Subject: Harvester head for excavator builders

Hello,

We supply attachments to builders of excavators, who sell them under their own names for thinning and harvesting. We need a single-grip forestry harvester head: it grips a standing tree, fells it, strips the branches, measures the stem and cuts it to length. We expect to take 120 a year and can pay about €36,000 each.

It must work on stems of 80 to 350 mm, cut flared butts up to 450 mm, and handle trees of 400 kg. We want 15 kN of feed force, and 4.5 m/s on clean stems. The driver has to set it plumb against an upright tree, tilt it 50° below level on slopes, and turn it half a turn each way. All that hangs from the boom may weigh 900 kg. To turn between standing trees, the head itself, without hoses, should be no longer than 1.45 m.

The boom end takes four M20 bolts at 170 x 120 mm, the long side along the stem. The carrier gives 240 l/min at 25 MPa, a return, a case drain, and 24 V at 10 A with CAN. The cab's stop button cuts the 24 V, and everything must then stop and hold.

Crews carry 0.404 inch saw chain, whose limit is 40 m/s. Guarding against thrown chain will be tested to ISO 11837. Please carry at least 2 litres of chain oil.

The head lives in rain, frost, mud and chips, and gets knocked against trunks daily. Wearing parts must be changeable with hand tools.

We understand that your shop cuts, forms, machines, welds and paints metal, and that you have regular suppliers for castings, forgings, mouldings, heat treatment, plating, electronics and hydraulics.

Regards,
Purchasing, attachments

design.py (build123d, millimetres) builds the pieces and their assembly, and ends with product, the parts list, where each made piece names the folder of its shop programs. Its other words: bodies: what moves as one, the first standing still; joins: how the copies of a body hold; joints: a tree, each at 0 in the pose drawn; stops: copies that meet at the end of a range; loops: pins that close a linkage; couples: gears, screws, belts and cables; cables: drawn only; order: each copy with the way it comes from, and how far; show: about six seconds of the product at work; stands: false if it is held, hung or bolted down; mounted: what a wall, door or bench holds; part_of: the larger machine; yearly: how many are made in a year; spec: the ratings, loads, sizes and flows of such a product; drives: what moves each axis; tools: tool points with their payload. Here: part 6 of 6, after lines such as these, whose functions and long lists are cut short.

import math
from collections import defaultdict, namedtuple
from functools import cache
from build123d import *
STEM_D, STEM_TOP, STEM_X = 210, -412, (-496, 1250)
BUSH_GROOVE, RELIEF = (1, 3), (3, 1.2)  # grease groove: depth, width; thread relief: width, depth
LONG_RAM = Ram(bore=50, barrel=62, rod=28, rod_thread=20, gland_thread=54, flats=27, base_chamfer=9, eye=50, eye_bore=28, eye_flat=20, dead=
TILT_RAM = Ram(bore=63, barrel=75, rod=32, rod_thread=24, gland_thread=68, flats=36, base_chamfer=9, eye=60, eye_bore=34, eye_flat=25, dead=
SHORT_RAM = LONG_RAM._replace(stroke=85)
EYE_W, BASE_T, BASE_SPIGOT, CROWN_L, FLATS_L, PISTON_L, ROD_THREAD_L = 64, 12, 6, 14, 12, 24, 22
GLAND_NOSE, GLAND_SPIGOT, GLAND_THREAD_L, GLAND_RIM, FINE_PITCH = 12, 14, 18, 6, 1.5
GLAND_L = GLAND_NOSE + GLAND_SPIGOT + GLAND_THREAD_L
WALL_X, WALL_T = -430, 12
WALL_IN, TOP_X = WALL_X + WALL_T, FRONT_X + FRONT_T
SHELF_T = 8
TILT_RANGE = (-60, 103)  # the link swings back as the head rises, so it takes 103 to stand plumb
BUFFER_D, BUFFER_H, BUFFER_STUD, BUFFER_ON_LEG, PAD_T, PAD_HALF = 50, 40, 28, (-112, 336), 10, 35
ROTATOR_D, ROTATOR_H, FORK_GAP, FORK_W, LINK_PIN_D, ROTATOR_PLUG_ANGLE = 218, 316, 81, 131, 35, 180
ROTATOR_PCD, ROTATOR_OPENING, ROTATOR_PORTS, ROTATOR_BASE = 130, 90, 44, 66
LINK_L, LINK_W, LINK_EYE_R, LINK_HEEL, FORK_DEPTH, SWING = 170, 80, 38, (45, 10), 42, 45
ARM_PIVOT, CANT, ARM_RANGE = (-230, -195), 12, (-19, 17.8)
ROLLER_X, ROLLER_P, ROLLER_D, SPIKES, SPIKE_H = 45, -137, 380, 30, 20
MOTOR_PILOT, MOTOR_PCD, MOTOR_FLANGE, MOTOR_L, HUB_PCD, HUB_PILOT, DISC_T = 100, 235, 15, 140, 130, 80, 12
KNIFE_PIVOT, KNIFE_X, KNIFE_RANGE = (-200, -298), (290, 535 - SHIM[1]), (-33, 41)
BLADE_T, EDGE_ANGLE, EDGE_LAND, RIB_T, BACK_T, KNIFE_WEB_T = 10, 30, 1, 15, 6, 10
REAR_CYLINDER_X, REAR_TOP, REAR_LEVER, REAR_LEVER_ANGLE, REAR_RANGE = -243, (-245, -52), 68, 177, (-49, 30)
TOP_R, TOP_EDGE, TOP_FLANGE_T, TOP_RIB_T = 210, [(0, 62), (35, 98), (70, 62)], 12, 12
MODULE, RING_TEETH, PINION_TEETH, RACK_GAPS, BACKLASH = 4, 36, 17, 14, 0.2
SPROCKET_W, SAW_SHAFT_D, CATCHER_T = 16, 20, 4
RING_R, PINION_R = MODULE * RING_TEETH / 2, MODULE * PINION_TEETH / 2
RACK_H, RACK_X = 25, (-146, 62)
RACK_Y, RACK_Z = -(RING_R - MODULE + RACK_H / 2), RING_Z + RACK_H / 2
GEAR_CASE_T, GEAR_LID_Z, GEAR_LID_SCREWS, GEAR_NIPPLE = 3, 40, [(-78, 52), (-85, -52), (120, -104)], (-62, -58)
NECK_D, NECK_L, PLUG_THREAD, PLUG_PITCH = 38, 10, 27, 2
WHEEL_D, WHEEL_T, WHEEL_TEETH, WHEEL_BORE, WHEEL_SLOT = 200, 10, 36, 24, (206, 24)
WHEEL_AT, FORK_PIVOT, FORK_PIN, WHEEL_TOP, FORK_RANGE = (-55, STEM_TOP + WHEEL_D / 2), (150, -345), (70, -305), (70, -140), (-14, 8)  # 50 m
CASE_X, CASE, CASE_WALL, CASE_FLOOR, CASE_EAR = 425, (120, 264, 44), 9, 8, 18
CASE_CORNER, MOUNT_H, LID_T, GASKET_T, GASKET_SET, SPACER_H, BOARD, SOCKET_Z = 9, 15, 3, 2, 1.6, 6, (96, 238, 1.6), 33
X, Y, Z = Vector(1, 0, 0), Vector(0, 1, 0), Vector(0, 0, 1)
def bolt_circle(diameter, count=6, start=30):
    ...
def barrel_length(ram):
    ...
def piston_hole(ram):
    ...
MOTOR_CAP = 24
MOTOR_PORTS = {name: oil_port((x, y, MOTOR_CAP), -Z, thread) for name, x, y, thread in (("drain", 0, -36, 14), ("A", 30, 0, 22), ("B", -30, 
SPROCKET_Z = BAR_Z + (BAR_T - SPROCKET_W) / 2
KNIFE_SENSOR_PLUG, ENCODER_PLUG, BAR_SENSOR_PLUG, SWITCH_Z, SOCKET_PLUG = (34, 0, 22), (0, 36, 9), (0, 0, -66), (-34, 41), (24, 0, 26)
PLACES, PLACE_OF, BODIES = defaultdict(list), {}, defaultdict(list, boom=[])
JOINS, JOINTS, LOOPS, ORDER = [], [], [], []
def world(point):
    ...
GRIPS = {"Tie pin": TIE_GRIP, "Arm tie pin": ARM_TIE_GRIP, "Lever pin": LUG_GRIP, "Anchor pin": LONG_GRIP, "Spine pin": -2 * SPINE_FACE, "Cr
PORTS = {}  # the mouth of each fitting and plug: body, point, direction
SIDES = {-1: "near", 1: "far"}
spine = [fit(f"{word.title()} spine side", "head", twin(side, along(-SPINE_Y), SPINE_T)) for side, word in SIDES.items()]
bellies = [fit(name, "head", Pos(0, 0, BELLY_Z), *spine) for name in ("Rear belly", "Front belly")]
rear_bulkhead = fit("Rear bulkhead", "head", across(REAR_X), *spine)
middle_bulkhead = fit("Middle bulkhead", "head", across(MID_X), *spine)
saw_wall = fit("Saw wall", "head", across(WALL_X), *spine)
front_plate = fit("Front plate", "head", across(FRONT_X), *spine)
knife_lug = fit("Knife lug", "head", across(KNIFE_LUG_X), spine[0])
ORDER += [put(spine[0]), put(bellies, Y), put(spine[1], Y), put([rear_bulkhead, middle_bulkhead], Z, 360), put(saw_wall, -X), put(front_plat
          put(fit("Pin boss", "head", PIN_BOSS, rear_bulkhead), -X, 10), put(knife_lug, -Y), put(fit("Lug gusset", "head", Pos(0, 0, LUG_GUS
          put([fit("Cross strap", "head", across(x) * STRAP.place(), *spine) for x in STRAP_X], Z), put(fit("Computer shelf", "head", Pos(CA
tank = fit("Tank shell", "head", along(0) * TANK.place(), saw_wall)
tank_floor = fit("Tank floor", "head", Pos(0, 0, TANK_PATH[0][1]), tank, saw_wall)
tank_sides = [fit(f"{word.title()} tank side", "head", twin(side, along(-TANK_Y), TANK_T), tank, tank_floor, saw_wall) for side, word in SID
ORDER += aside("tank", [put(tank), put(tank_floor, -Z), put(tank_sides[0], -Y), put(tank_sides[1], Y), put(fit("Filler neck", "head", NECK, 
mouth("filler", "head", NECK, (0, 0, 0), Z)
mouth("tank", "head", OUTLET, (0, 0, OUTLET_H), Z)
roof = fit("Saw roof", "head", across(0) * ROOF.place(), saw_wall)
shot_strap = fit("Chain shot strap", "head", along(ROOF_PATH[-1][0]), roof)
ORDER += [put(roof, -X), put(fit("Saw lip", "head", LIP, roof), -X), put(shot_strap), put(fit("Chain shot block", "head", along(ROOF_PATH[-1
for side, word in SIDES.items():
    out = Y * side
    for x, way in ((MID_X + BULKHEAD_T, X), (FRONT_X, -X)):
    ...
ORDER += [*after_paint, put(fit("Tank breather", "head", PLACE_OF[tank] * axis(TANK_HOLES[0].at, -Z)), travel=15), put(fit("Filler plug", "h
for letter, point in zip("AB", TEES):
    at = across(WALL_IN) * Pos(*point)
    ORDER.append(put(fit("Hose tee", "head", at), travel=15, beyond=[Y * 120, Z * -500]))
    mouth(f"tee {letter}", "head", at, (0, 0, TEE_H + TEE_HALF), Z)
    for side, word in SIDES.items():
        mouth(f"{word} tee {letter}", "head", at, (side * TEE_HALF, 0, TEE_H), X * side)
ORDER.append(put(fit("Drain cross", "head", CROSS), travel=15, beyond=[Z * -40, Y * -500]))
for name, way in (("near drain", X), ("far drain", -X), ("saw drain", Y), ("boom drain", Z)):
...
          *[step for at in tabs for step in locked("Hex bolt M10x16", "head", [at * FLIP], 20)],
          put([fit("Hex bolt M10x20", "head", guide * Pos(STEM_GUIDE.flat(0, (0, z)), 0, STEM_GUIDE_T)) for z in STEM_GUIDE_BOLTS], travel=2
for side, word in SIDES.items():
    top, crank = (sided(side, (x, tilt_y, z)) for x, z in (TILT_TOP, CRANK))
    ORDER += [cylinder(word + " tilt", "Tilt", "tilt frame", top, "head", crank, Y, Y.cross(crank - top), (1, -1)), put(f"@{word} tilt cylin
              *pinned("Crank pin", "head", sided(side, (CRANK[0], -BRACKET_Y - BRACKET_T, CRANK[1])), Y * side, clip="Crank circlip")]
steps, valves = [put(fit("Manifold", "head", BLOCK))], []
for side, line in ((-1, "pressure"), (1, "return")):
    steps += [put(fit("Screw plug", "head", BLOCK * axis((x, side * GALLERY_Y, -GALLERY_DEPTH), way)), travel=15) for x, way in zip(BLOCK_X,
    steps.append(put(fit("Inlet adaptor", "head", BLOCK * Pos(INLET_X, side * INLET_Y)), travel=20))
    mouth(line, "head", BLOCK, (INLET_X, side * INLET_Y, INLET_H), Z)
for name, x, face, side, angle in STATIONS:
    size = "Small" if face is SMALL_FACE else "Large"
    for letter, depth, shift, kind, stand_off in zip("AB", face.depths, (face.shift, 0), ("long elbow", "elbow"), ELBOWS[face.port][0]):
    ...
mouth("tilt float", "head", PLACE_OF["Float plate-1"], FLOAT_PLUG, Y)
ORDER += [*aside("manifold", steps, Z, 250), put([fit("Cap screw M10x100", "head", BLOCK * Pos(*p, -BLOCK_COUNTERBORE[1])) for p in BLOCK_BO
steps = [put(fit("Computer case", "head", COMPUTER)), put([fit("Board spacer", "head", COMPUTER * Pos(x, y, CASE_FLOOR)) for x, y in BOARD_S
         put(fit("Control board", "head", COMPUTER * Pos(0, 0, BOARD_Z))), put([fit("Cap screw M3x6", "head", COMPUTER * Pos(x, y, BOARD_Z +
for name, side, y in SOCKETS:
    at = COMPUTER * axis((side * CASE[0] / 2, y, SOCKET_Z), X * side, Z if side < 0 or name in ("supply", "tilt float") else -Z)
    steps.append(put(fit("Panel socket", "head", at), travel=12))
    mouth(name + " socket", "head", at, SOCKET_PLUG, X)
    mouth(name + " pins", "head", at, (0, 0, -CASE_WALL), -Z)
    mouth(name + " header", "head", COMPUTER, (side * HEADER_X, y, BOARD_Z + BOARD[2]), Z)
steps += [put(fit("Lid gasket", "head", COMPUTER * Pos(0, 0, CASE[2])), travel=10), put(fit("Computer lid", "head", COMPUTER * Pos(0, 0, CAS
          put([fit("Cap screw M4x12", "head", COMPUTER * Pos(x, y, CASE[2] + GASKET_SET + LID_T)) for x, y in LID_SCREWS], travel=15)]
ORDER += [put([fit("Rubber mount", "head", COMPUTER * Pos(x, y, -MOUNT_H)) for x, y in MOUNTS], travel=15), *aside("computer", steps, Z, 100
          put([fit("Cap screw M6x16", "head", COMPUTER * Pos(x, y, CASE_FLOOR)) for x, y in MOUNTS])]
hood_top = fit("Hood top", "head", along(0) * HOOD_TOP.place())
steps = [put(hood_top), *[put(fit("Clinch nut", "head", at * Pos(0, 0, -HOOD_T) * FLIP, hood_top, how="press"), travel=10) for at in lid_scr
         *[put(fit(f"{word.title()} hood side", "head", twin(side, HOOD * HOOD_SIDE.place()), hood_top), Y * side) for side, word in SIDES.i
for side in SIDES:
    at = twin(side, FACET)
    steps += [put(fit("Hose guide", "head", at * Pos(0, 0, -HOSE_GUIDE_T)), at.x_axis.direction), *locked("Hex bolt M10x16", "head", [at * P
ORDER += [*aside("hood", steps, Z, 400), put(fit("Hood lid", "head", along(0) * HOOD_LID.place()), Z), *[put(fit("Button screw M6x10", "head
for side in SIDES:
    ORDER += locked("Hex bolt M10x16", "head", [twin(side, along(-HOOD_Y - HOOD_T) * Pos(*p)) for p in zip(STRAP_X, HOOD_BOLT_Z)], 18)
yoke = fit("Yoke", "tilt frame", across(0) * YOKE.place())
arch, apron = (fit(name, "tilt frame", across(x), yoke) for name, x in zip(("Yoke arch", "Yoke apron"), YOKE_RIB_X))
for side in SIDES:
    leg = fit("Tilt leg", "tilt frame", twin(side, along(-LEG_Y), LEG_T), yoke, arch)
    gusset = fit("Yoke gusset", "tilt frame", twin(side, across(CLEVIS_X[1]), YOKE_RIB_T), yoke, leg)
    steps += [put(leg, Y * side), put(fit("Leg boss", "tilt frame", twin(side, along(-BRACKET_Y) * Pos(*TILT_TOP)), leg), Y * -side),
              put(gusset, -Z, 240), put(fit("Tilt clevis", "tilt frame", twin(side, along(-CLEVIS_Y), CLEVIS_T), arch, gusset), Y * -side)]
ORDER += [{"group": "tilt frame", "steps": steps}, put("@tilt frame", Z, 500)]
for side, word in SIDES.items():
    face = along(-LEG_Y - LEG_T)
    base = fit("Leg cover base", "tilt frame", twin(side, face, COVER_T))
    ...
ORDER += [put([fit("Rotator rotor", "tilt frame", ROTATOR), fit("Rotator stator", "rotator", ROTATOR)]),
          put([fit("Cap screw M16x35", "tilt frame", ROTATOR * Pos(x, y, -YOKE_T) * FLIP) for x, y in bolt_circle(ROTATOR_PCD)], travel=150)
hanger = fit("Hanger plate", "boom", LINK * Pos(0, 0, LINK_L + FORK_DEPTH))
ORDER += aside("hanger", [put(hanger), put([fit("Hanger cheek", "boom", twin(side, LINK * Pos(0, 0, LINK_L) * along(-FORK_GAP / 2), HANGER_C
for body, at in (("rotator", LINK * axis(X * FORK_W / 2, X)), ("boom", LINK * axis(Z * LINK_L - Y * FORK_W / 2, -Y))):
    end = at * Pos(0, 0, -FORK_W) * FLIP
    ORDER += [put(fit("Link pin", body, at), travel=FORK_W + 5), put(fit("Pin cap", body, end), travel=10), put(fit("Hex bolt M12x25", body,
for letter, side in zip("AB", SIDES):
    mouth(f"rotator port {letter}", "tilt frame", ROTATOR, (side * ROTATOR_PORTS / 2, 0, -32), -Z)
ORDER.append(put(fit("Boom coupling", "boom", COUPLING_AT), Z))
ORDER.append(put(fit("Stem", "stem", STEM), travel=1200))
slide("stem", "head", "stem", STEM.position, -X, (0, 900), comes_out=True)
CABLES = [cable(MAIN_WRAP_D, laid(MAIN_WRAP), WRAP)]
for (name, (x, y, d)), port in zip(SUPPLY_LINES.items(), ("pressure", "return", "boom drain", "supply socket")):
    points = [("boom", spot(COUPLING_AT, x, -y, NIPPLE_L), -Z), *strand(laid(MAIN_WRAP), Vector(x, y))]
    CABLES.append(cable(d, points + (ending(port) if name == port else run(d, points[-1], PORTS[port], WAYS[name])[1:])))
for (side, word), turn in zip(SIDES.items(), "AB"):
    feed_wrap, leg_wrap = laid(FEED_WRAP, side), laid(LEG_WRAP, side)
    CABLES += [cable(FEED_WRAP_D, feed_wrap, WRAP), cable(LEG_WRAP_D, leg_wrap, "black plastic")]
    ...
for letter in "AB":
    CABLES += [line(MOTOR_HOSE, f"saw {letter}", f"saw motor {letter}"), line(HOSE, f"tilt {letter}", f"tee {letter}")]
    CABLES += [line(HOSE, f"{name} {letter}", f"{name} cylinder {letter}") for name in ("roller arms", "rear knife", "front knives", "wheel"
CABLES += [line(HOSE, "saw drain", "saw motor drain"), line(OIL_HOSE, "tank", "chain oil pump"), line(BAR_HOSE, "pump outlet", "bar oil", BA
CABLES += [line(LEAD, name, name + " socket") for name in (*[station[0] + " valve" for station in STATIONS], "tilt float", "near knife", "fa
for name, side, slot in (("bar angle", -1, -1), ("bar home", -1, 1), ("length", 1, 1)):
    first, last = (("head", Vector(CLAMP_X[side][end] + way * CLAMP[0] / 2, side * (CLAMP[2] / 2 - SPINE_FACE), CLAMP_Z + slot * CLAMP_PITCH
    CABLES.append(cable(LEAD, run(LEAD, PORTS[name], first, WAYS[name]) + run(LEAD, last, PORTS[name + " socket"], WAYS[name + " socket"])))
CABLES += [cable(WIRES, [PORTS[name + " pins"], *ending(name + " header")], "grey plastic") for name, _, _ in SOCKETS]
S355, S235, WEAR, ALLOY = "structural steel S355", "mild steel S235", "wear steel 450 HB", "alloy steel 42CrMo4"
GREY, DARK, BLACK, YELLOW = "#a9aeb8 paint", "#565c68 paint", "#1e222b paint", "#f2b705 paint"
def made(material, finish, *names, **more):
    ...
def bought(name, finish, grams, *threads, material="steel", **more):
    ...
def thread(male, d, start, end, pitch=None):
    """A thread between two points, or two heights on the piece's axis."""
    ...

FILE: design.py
def ram_pieces(ram, size, gland, *pistons):
    """The pieces of a cylinder that screw together."""
    return {**made(S355, DARK, size + " barrel", threads=[thread(False, ram.gland_thread, barrel_length(ram) - GLAND_THREAD_L, barrel_length(ram), FINE_PITCH)]),
            **made(S355, "chrome", size + " rod", threads=[thread(True, ram.rod_thread, -ROD_THREAD_L, -RELIEF[0], FINE_PITCH)]),
            **made("ductile iron", "steel", *pistons, threads=[thread(False, ram.rod_thread, PISTON_L - piston_hole(ram).thread_depth, PISTON_L, FINE_PITCH)]),
            **made("ductile iron", "blackened steel", gland, threads=[thread(True, ram.gland_thread, GLAND_L - GLAND_THREAD_L, GLAND_L - RELIEF[0], FINE_PITCH)])}


def feed(length):
    """The rollers pull so much stem through, past the measuring wheel."""
    roller, wheel = (round(math.degrees(2 * length / diameter)) for diameter in (ROLLER_D, WHEEL_D))
    return {"near roller": roller, "far roller": roller, "measuring wheel": wheel, "stem": length}


def flow(fluid, bar, start, end, bore):
    inlet, outlet = (world(PORTS[name][1] - PORTS[name][2] * 3) for name in (start, end))
    return {"of": fluid, "bar": bar, "in": inlet, "out": outlet, "bore": bore}


STANDARDS = {"Hex bolt": "ISO4017", "Cap screw": "ISO4762", "Sunk screw": "ISO10642", "Button screw": "ISO7380", "Set screw": "ISO4026"}
ROTATOR_NAME = "hydraulic vane motor, rotator 2200 Nm at 25 MPa, 50 kN dynamic"
FEED_MOTOR_NAME = "hydraulic radial piston wheel motor 468 cm3, 25 MPa"
SAW_MOTOR_NAME = "hydraulic bent-axis saw motor 19 cm3, 25 MPa"
BAR_CYLINDER_NAME = "hydraulic cylinder 32/16 x 126 with chain oil pump"
WHEEL_CYLINDER_NAME = "hydraulic cylinder 25/14 x 32"
BAR_NAME = "harvester guide bar 640 mm, 0.404 inch, 2 mm gauge, with nose sprocket"
BAR_SENSOR_NAME = "rotary shaft encoder 10 to 30 V IP67"
SAW_BEARING_NAME = "two-row ball bearing 3012-2RS 60x95x26"

product = {
    "name": "Forestry harvester head",
    "yearly": 120,
    "part_of": "excavator",
    "pieces": {
        **made(S355, GREY, "Rear bulkhead", "Middle bulkhead", "Saw wall", "Front plate", "Pin boss", "Leg boss", "Knife boss", "Tilt bracket", "Cylinder lug", "Buffer pad", "Near rail", "Far rail",
               "Saw roof", "Saw lip", "Chain shot strap", "Chain shot block", "Yoke", "Yoke arch", "Yoke gusset", "Yoke apron", "Tilt clevis", "Hose guide"),
        **made(S355, DARK, "Near spine side", "Far spine side", "Rear belly", "Front belly", "Knife lug", "Lug gusset", "Crank plate", "Buffer gusset", "Arm cheek", "Arm lever", "Tie lever", "Motor plate", "Arm web",
               "Arm tie rod", "Knife tie rod", "Fork tube", "Near fork plate", "Far fork plate", "Cover tab", "Cylinder base", "Cylinder eye", "Tilt cylinder base", "Tilt cylinder eye"),
        **made(S355, YELLOW, "Knife tube", "Rear knife tube", "Knife lever", "Knife tie lever", "Rear knife lever", "Top knife flange", "Top knife rib", "Roller guard", "Guard rim"),
        **made(S355, BLACK, "Roller drum", "Roller disc", "Hanger plate", "Hanger cheek"),
        **made(S355, "zinc steel", "Pin flag", "Tilt flag", "Bar holder", "Tension lug", "Bar slide", "Bar clamp"),
        **made(S235, GREY, "Tank shell", "Tank floor", "Near tank side", "Far tank side", "Filler neck", "Leg cover base", "Near leg cover", "Far leg cover"),
        **made(S235, DARK, "Cross strap", "Computer shelf", "Near motor cover", "Far motor cover", "Gear lid", "Upper gear rim", "Lower gear rim"),
        **made(S235, BLACK, "Hood top", "Hood lid", "Near hood side", "Far hood side", "Saw motor cover", "Saw cover end"),
        **made(S235, YELLOW, "Stem guide"),
        **made(S235, "zinc steel", "Pin cap", "Chain catcher"),
        **made(WEAR, YELLOW, "Near blade", "Far blade", "Rear blade", "Top blade", "Knife rib", "Rear knife rib", "Knife back", "Rear knife back", "Near knife web", "Far knife web", "Rear knife web", "Guard ear"),
        **made(WEAR, BLACK, "Spike ring", "Top spike ring", "Rear slide plate", "Front slide plate", "Measuring wheel"),
        **made(WEAR, GREY, "Tilt leg"),
        **made("acetal (POM)", "black plastic", "Hose plate"),
        **made(ALLOY, DARK, "Arm tube"),
        **made(ALLOY, "zinc steel", "Tilt pin", "Rear knife pin", *GRIPS),
        **made(ALLOY, "blackened steel", "Gear ring", "Sensor gear", "Rack", "Saw stand", "Wheel shaft"),
        **made("hardened shaft steel", "steel", "Arm pin", "Knife pin"),
        **made("phosphor bronze", "bronze", "Pivot bush", "Tilt bush", "Rack guide"),
        **made("ductile iron", "zinc steel", "Manifold"),
        **made("aluminium 6061-T6", "aluminium", "Computer case", "Bearing cap"),

        **made("aluminium 5052-H32", "aluminium", "Computer lid"),
        **made("rubber NBR", "black rubber", "Lid gasket"),
        **made("FR4", "green", "Control board"),
        **ram_pieces(LONG_RAM, "Long", "Gland", "Piston", "Stop piston"),
        **ram_pieces(SHORT_RAM, "Short", "Gland", "Piston"),
        **ram_pieces(TILT_RAM, "Tilt", "Tilt gland", "Tilt piston"),
        **{name: {"bought": STANDARDS[name.rpartition(" ")[0]] + " " + name.rpartition(" ")[2], "finish": "zinc steel"} for name in PLACES if name.rpartition(" ")[0] in STANDARDS},
        "Cap screw M5x130": bought("valve stacking screw M5 x 130, 12.9", "blackened steel", 21, thread(True, 5, -108, -130)),
        "Cap screw M5x170": bought("valve stacking screw M5 x 170, 12.9", "blackened steel", 27, thread(True, 5, -148, -170)),
        "Rotator stator": bought(ROTATOR_NAME, BLACK, 36000),
        "Rotator rotor": bought(ROTATOR_NAME, BLACK, 20000, *[thread(False, 16, (x, y, 0), (x, y, 28)) for x, y in bolt_circle(ROTATOR_PCD)]),
        "Swing link": bought("rotator link 80/80 with 35 mm bushes", BLACK, 7000),
        "Link pin": bought("link pin 35 x 131", "zinc steel", 1100, thread(False, 12, -FORK_W, 24 - FORK_W)),
        "Boom coupling": bought("multi-coupling plate for three hoses and the 24 V supply plug", "zinc steel", 2200),
        "Feed motor case": bought(FEED_MOTOR_NAME, BLACK, 23000, *[thread(False, h.thread, h.at, (*h.at[:2], MOTOR_CAP - h.thread_depth), h.pitch) for h in MOTOR_PORTS.values()]),
        "Feed motor hub": bought(FEED_MOTOR_NAME, "steel", 12000, *[thread(False, 16, (x, y, -MOTOR_L), (x, y, 26 - MOTOR_L)) for x, y in bolt_circle(HUB_PCD)]),
        "Saw motor case": bought(SAW_MOTOR_NAME, BLACK, 4600),
        "Saw motor shaft": bought(SAW_MOTOR_NAME, "steel", 850, thread(False, 8, SPROCKET_Z + SPROCKET_W - 0.5, SPROCKET_Z + SPROCKET_W - 20.5)),
        "Drive sprocket": bought("rim sprocket 0.404 inch, 14 teeth, keyed 20 mm bore", "steel", 620),
        "Saw bar": bought(BAR_NAME, "steel", 2100),
        "Nose sprocket": bought(BAR_NAME, "steel", 45),
        "Saw chain": bought("harvester saw chain 0.404 inch, 2 mm gauge, 77 drive links", "blackened steel", 550),
        "Bar cylinder barrel": bought(BAR_CYLINDER_NAME, BLACK, 1900),
        "Bar cylinder rod": bought(BAR_CYLINDER_NAME, "chrome", 430, thread(True, 12, (RACK_X[1], 0, RACK_Z), (RACK_X[1] - 16, 0, RACK_Z))),
        "Wheel cylinder barrel": bought(WHEEL_CYLINDER_NAME, BLACK, 1250),
        "Wheel cylinder rod": bought(WHEEL_CYLINDER_NAME, "chrome", 210),
        "Small valve": bought("4/3 solenoid valve ISO 4401-03, 24 V 1.2 A, with throttle insert and port seals", "blackened steel", 1900),
        "Large valve": bought("4/3 proportional valve ISO 4401-05, 160 l/min, 24 V 1.6 A, with its port seals", "blackened steel", 5500),
        "Reducing plate": bought("sandwich 3-way reducing and relieving valve ISO 4401-03, with its port seals", "blackened steel", 1000),
        "Check plate": bought("sandwich twin load check ISO 4401-03, with its port seals", "blackened steel", 800),
        "Relief plate": bought("sandwich twin port relief ISO 4401-03, with its port seals", "blackened steel", 1100),
        "Flow plate": bought("sandwich twin flow regulator ISO 4401-03, pressure compensated, meter-out, with its port seals", "blackened steel", 1200),
        "Float plate": bought("sandwich solenoid float valve ISO 4401-03, A and B to T, normally closed, 24 V 0.8 A, with its port seals", "blackened steel", 1300),
        "Large relief plate": bought("sandwich cross-port relief ISO 4401-05, with its port seals", "blackened steel", 2400),
        "Small elbow": bought("adjustable elbow ISO 6149 M14x1.5", "zinc steel", 70, thread(True, 14, 0, -11, FINE_PITCH)),
        "Small long elbow": bought("long adjustable elbow ISO 6149 M14x1.5", "zinc steel", 90, thread(True, 14, 0, -11, FINE_PITCH)),
        "Large elbow": bought("adjustable elbow ISO 6149 M22x1.5", "zinc steel", 280, thread(True, 22, 0, -11, FINE_PITCH)),
        "Large long elbow": bought("long adjustable elbow ISO 6149 M22x1.5", "zinc steel", 370, thread(True, 22, 0, -11, FINE_PITCH)),
        "Inlet adaptor": bought("hose adaptor ISO 6149 M27x2", "zinc steel", 300, thread(True, PLUG_THREAD, 0, -15, PLUG_PITCH)),
        "Screw plug": bought("sealed screw plug ISO 6149 M27x2", "zinc steel", 75, thread(True, PLUG_THREAD, 0, -12, PLUG_PITCH)),
        "Tank breather": bought("breather M10x1 with inlet check valve and seal", "brass", 20, thread(True, 10, 0, -7, 1), material="brass"),
        "Filler plug": bought("sealed filler plug with sight glass M27x2", "brass", 90, thread(True, PLUG_THREAD, 0, -11, PLUG_PITCH), material="brass"),
        "Hose tee": bought("hose tee 10L with M10 stud", "zinc steel", 140, thread(True, 10, 0, -10)),
        "Drain cross": bought("hose cross 10L with M10 stud", "zinc steel", 165, thread(True, 10, 0, -10)),
        "Port elbow": bought("weld-on elbow 10L for 62 mm tube", DARK, 50, material=S235),
        "Tilt port elbow": bought("weld-on elbow 10L for 75 mm tube", DARK, 50, material=S235),
        "Tank outlet": bought("weld-on hose nipple 6 mm", GREY, 14, material=S235),
        "Oil banjo": bought("banjo fitting M6 for 4 mm hose", "brass", 14, thread(True, 6, 0, -8), material="brass"),
        "Grease nipple": bought("grease nipple DIN 71412 M6", "zinc steel", 4, thread(True, 6, 0, -5)),
        "Tilt buffer": bought("rubber buffer 50 x 40 with M10 stud", "black rubber", 135, thread(True, 10, 0, -BUFFER_STUD), material="rubber NR"),
        "Lock nut": {"bought": "ISO7040 M10", "finish": "zinc steel"},
        "Rubber mount": bought("rubber mount 20 x 15, M6 stud and M6 socket", "black rubber", 15, thread(True, 6, 0, -SHELF_T), thread(False, 6, MOUNT_H, 5), material="rubber NR"),
        "Knife sensor": bought("magnetic angle sensor 10 to 30 V IP69K", "aluminium", 150, material="aluminium"),
        "Length encoder": bought("magnetic quadrature encoder 10 to 30 V IP69K", "aluminium", 100, material="aluminium"),
        "Bar sensor case": bought(BAR_SENSOR_NAME, "aluminium", 180, material="aluminium"),
        "Bar sensor shaft": bought(BAR_SENSOR_NAME, "steel", 45),
        "Home switch": bought("inductive sensor M18x1 10 to 30 V with lock nut", "chrome", 90, thread(True, 18, -WALL_T, SWITCH_Z[1], 1), material="brass"),
        "Panel socket": bought("M12 panel socket, T-coded, 4 poles, 12 A, IP67, M16x1.5, with angle plug", "chrome", 30, thread(True, 16, 0, -CASE_WALL, FINE_PITCH), material="brass"),
        "Board spacer": bought("hexagon spacer M3 x 6, male and female", "brass", 1, thread(True, 3, 0, -4), thread(False, 3, SPACER_H, SPACER_H - 5.2), material="brass"),
        "Lid spacer": bought("hexagon spacer M6 x 40, male and female", "zinc steel", 26, thread(True, 6, 0, -10), thread(False, 6, GEAR_LID_Z, GEAR_LID_Z - 12)),
        "Tension pin": {"bought": "ISO2338 8x20"},
        "Cap screw M6x70": bought("socket cap screw M6 x 70, threaded to the head, 10.9", "zinc steel", 15, thread(True, 6, 0, -70)),
        "Saw bearing inner": bought(SAW_BEARING_NAME, "steel", 220),
        "Saw bearing outer": bought(SAW_BEARING_NAME, "steel", 380),
        "Wheel bearing inner": {"bought": "BEARING 6004"},
        "Wheel bearing outer": {"bought": "BEARING 6004"},
        "Eye bush": bought("wrapped bronze bush ISO 3547 25x28x60 with grease hole", "bronze", 62, material="phosphor bronze"),
        "Tilt eye bush": bought("wrapped bronze bush ISO 3547 30x34x60 with grease hole", "bronze", 100, material="phosphor bronze"),
        "Fork bush": bought("wrapped bronze bush ISO 3547 25x28x25", "bronze", 26, material="phosphor bronze"),
        "Arm tie bush": bought("hardened tension bush DIN 1498 25x32x25 with grease hole", "blackened steel", 60, material="spring steel"),
        "Knife tie bush": bought("hardened tension bush DIN 1498 25x32x15 with grease hole", "blackened steel", 36, material="spring steel"),
        "Pin washer": bought("support washer DIN 988 70x90x3.5", "steel", 69),
        "Shim pack": bought("shim washers DIN 988 40x50, 0 to 4 mm as needed", "steel", 11),
        "Tilt shim pack": bought("shim washers DIN 988 70x90, 1 to 5 mm as needed", "steel", 59),
        "Small lock washer": bought("wedge-lock washer pair DIN 25201 for M10", "steel", 2, material="stainless steel 316"),
        "Large lock washer": bought("wedge-lock washer pair DIN 25201 for M12", "steel", 2.5, material="stainless steel 316"),
        "Bolt sleeve": bought("headed compression limiter for M8, 8 long", "zinc steel", 7),
        "Clinch nut": {"bought": "CLINCH M6"},
        "Lead clamp": bought("twin cable clamp DIN 3015-3 for 6 mm, with steel insert", "black plastic", 25, material="PA6"),
        "Blanking plug": bought("rubber blanking grommet for a 42 mm hole", "black rubber", 12, material="rubber NBR"),
        "Edge grommet": bought("rubber grommet strip for 20 mm plate, cut to length", "black rubber", 35, material="rubber NBR"),
        "Crank circlip": bought("circlip DIN 471 30x1.5", "blackened steel", 3.5, material="spring steel", flexible=True),
        "Tilt circlip": bought("circlip DIN 471 70x2.5", "blackened steel", 22, material="spring steel", flexible=True),
        "Pin circlip": bought("circlip DIN 471 25x1.2", "blackened steel", 2, material="spring steel", flexible=True),
        "Stand circlip": bought("circlip DIN 471 60x2", "blackened steel", 13, material="spring steel", flexible=True),
        "Bore seal": {"bought": "ORING 44x3.5", "material": "rubber NBR"},
        "Back-up ring": bought("scarf-cut back-up ring ISO 3601-4 44.4x50x1.4", "white plastic", 1.3, material="PTFE", flexible=True),
        "Piston seal": bought("double-acting piston seal ISO 7425-1 50x39x4.2, 40 MPa", "black rubber", 4, material="rubber NBR"),
        "Rod seal": bought("lip seal for rods ISO 5597 28x36x6.3, 40 MPa", "black rubber", 3, material="rubber NBR"),
        "Rod wiper": bought("metal-cased wiper ISO 6195 28x38x5", "black rubber", 8, material="rubber NBR"),
        "Tilt bore seal": {"bought": "ORING 57x3.5", "material": "rubber NBR"},
        "Tilt back-up ring": bought("scarf-cut back-up ring ISO 3601-4 57.4x63x1.4", "white plastic", 1.6, material="PTFE", flexible=True),
        "Tilt piston seal": bought("double-acting piston seal ISO 7425-1 63x52x4.2, 40 MPa", "black rubber", 5, material="rubber NBR"),
        "Tilt rod seal": bought("lip seal for rods ISO 5597 32x40x6.3, 40 MPa", "black rubber", 3, material="rubber NBR"),
        "Tilt rod wiper": bought("metal-cased wiper ISO 6195 32x42x5", "black rubber", 9, material="rubber NBR"),
        "Sensor magnet": bought("diametral sensor magnet in a brass cup 12x8", "brass", 7, material="brass"),
        "Stem": bought("spruce stem", "#5d534c paint", 45000, material="spruce", prop=True),
    },
    "bodies": dict(BODIES),
    "joins": JOINS,
    "joints": JOINTS,
    "loops": LOOPS,
    "stops": [{"joint": "tilt", "at": TILT_RANGE[0], "between": ["Tilt leg-1", "Tilt buffer-1"]},
              *[{"joint": joint, "at": side * SWING, "between": ["Swing link-1", fork]} for joint, fork in (("swing along", "Hanger plate-1"), ("swing across", "Rotator stator-1")) for side in SIDES]],
    "couples": [
        {"follows": "rack", "drive": "bar", "ratio": math.radians(RING_R), "between": ["Rack-1", "Gear ring-1"]},
        {"follows": "sensor gear", "drive": "bar", "ratio": -RING_TEETH / PINION_TEETH, "between": ["Sensor gear-1", "Gear ring-1"]},
        {"follows": "nose", "drive": "saw", "between": ["Nose sprocket-1", "Drive sprocket-1"], "belt": "Saw chain-1"},
    ],
    # Peak figures hold at the set pressure, rated ones a tenth under it; a cylinder's, where its lever is shortest in work.
    # Set pressures in MPa: motors and tilt 25, arms 21, knives 16, bar and wheel 8. The brake is a centred valve and its trapped oil
    # The arms' port reliefs lie on the cylinder's side of the load check, and let the rollers open over a swelling at 23 MPa.
    # Flow regulators set the speeds of bar (4.5 l/min), rotator (11) and tilt (26); throttle inserts those of arms, knives and wheel.
    # Two cylinders share the tilt. Their figures hold from -40 to 92 degrees; at 103, where the empty head hangs plumb, they give 2500 Nm against its 1700.
    # The float valve frees the tilt during the felling cut and while feeding, so that the head follows the tree.
    "drives": [
        {"joint": "rotate", "by": ["Rotator stator-1", "Rotator rotor-1"], "rated": 2000, "peak": 2200, "speed": 120, "brake": True},
        {"joint": "tilt", "by": ["Tilt barrel-1", "Tilt piston-1"], "rated": 4200, "peak": 4700, "speed": 45, "brake": True},
        {"joint": "roller arms", "by": ["Long barrel-1", "Stop piston-1"], "rated": 3000, "peak": 3300, "speed": 50, "brake": True},
        {"joint": "near roller", "by": ["Feed motor case-1", "Feed motor hub-1"], "rated": 1600, "peak": 1860, "speed": 1530, "brake": True},
        {"joint": "far roller", "by": ["Feed motor case-2", "Feed motor hub-2"], "rated": 1600, "peak": 1860, "speed": 1530, "brake": True},
        {"joint": "front knives", "by": ["Long barrel-2", "Piston-1"], "rated": 1320, "peak": 1470, "speed": 90, "brake": True},
        {"joint": "rear knife", "by": ["Short barrel-1", "Piston-2"], "rated": 1290, "peak": 1430, "speed": 90, "brake": True},
        {"joint": "bar", "by": ["Bar cylinder barrel-1", "Bar cylinder rod-1"], "rated": 310, "peak": 340, "speed": 100, "brake": True},
        {"joint": "saw", "by": ["Saw motor case-1", "Saw motor shaft-1"], "rated": 65, "peak": 75, "speed": 49000, "brake": True},
        {"joint": "wheel arm", "by": ["Wheel cylinder barrel-1", "Wheel cylinder rod-1"], "rated": 250, "peak": 280, "speed": 40, "brake": True},
    ],
    "tools": [{"on": "Rear slide plate-1", "at": world((ROLLER_X, 0, STEM_TOP - STEM_D / 2)), "payload_kg": 400}],
    # Supply rails
    #   oil, 25 MPa, 240 l/min: the excavator's pump, by the pressure and return hoses in the main wrap
    #   case drain: from the saw motor and both feed motors to the cross on the saw wall, and by the third hose in the main wrap to the tank
    #   24 V, 10 A: the excavator's battery, through its fuse and the cab's stop button, by the supply cable (with the CAN pair) to the board's inlet
    #   12 V, 0.5 A for the sensors, and 5 V, 0.5 A for the logic: from the board's own fuse and two converters
    # Drives: each has a valve with two coils, on two low-side switches of the board, by one lead from its valve socket; each lead has its own 2.5 A fuse
    #   saw, near roller, far roller: 1.6 A, current controlled
    #   rotator, tilt, roller arms, front knives, rear knife, bar, wheel arm: 1.2 A
    #   tilt float: one coil of 0.8 A, on a switch, fuse and lead of its own; 8.8 A in all while feeding
    # Brakes: a valve without current centres and locks its motor or cylinder. The stop button cuts the 24 V, and so all ten, and shuts the float valve.
    # Sensors, each by one lead from its socket: near and far knife angle to two analogue inputs;
    #   length and bar angle to two pairs of quadrature inputs; bar home to a digital input. There is no fan.
    "cables": CABLES,
    "order": ORDER,
    "show": [
        {"move": {"front knives": 7}, "seconds": 0.4},
        {"move": {"bar": 60, "saw": 3600}, "seconds": 0.9, "steady": True},
        {"move": {"bar": 0}, "seconds": 0.6},
        {"move": feed(600), "seconds": 1},
        {"move": feed(0), "seconds": 0.8},
        {"move": {"tilt": TILT_RANGE[1], "rotate": -70}, "seconds": 1.8},
        {"move": {"front knives": KNIFE_RANGE[0], "rear knife": REAR_RANGE[0], "roller arms": ARM_RANGE[0], "wheel arm": FORK_RANGE[1]}, "seconds": 0.8},
        {"move": {"front knives": 7, "rear knife": 0, "roller arms": 0, "wheel arm": 0}, "seconds": 0.8},
        {"move": {"tilt": 0, "rotate": 0}, "seconds": 1.8},
    ],
    "stands": False,
    "mounted": ["Link pin-2", "Boom coupling-1"],
    "spec": {
        "grams": 810000,  # an estimate: a head of 730 kg, the rotator's 56, and 24 for link and hanger
        "volts": 24,
        "loads": [{"in": "Tilt barrel-1", "bar": 250}, {"on": "Top blade-1", "newtons": 20000, "way": list(-X), "at": world((TOP_X + TOP_EDGE[0][1], 0, STEM_TOP + BLADE_T / 2))}],
        "flows": [flow("hydraulic oil", 250, "pressure", "saw P", 10), flow("hydraulic oil", 20, "saw T", "return", 10), flow("chain oil", 0, "filler", "tank", 5),
                  *[flow("hydraulic oil", 250, name + " cylinder A", name + " piston", 5) for name in ("near tilt", "roller arms", "front knives", "rear knife")]],
    },
}
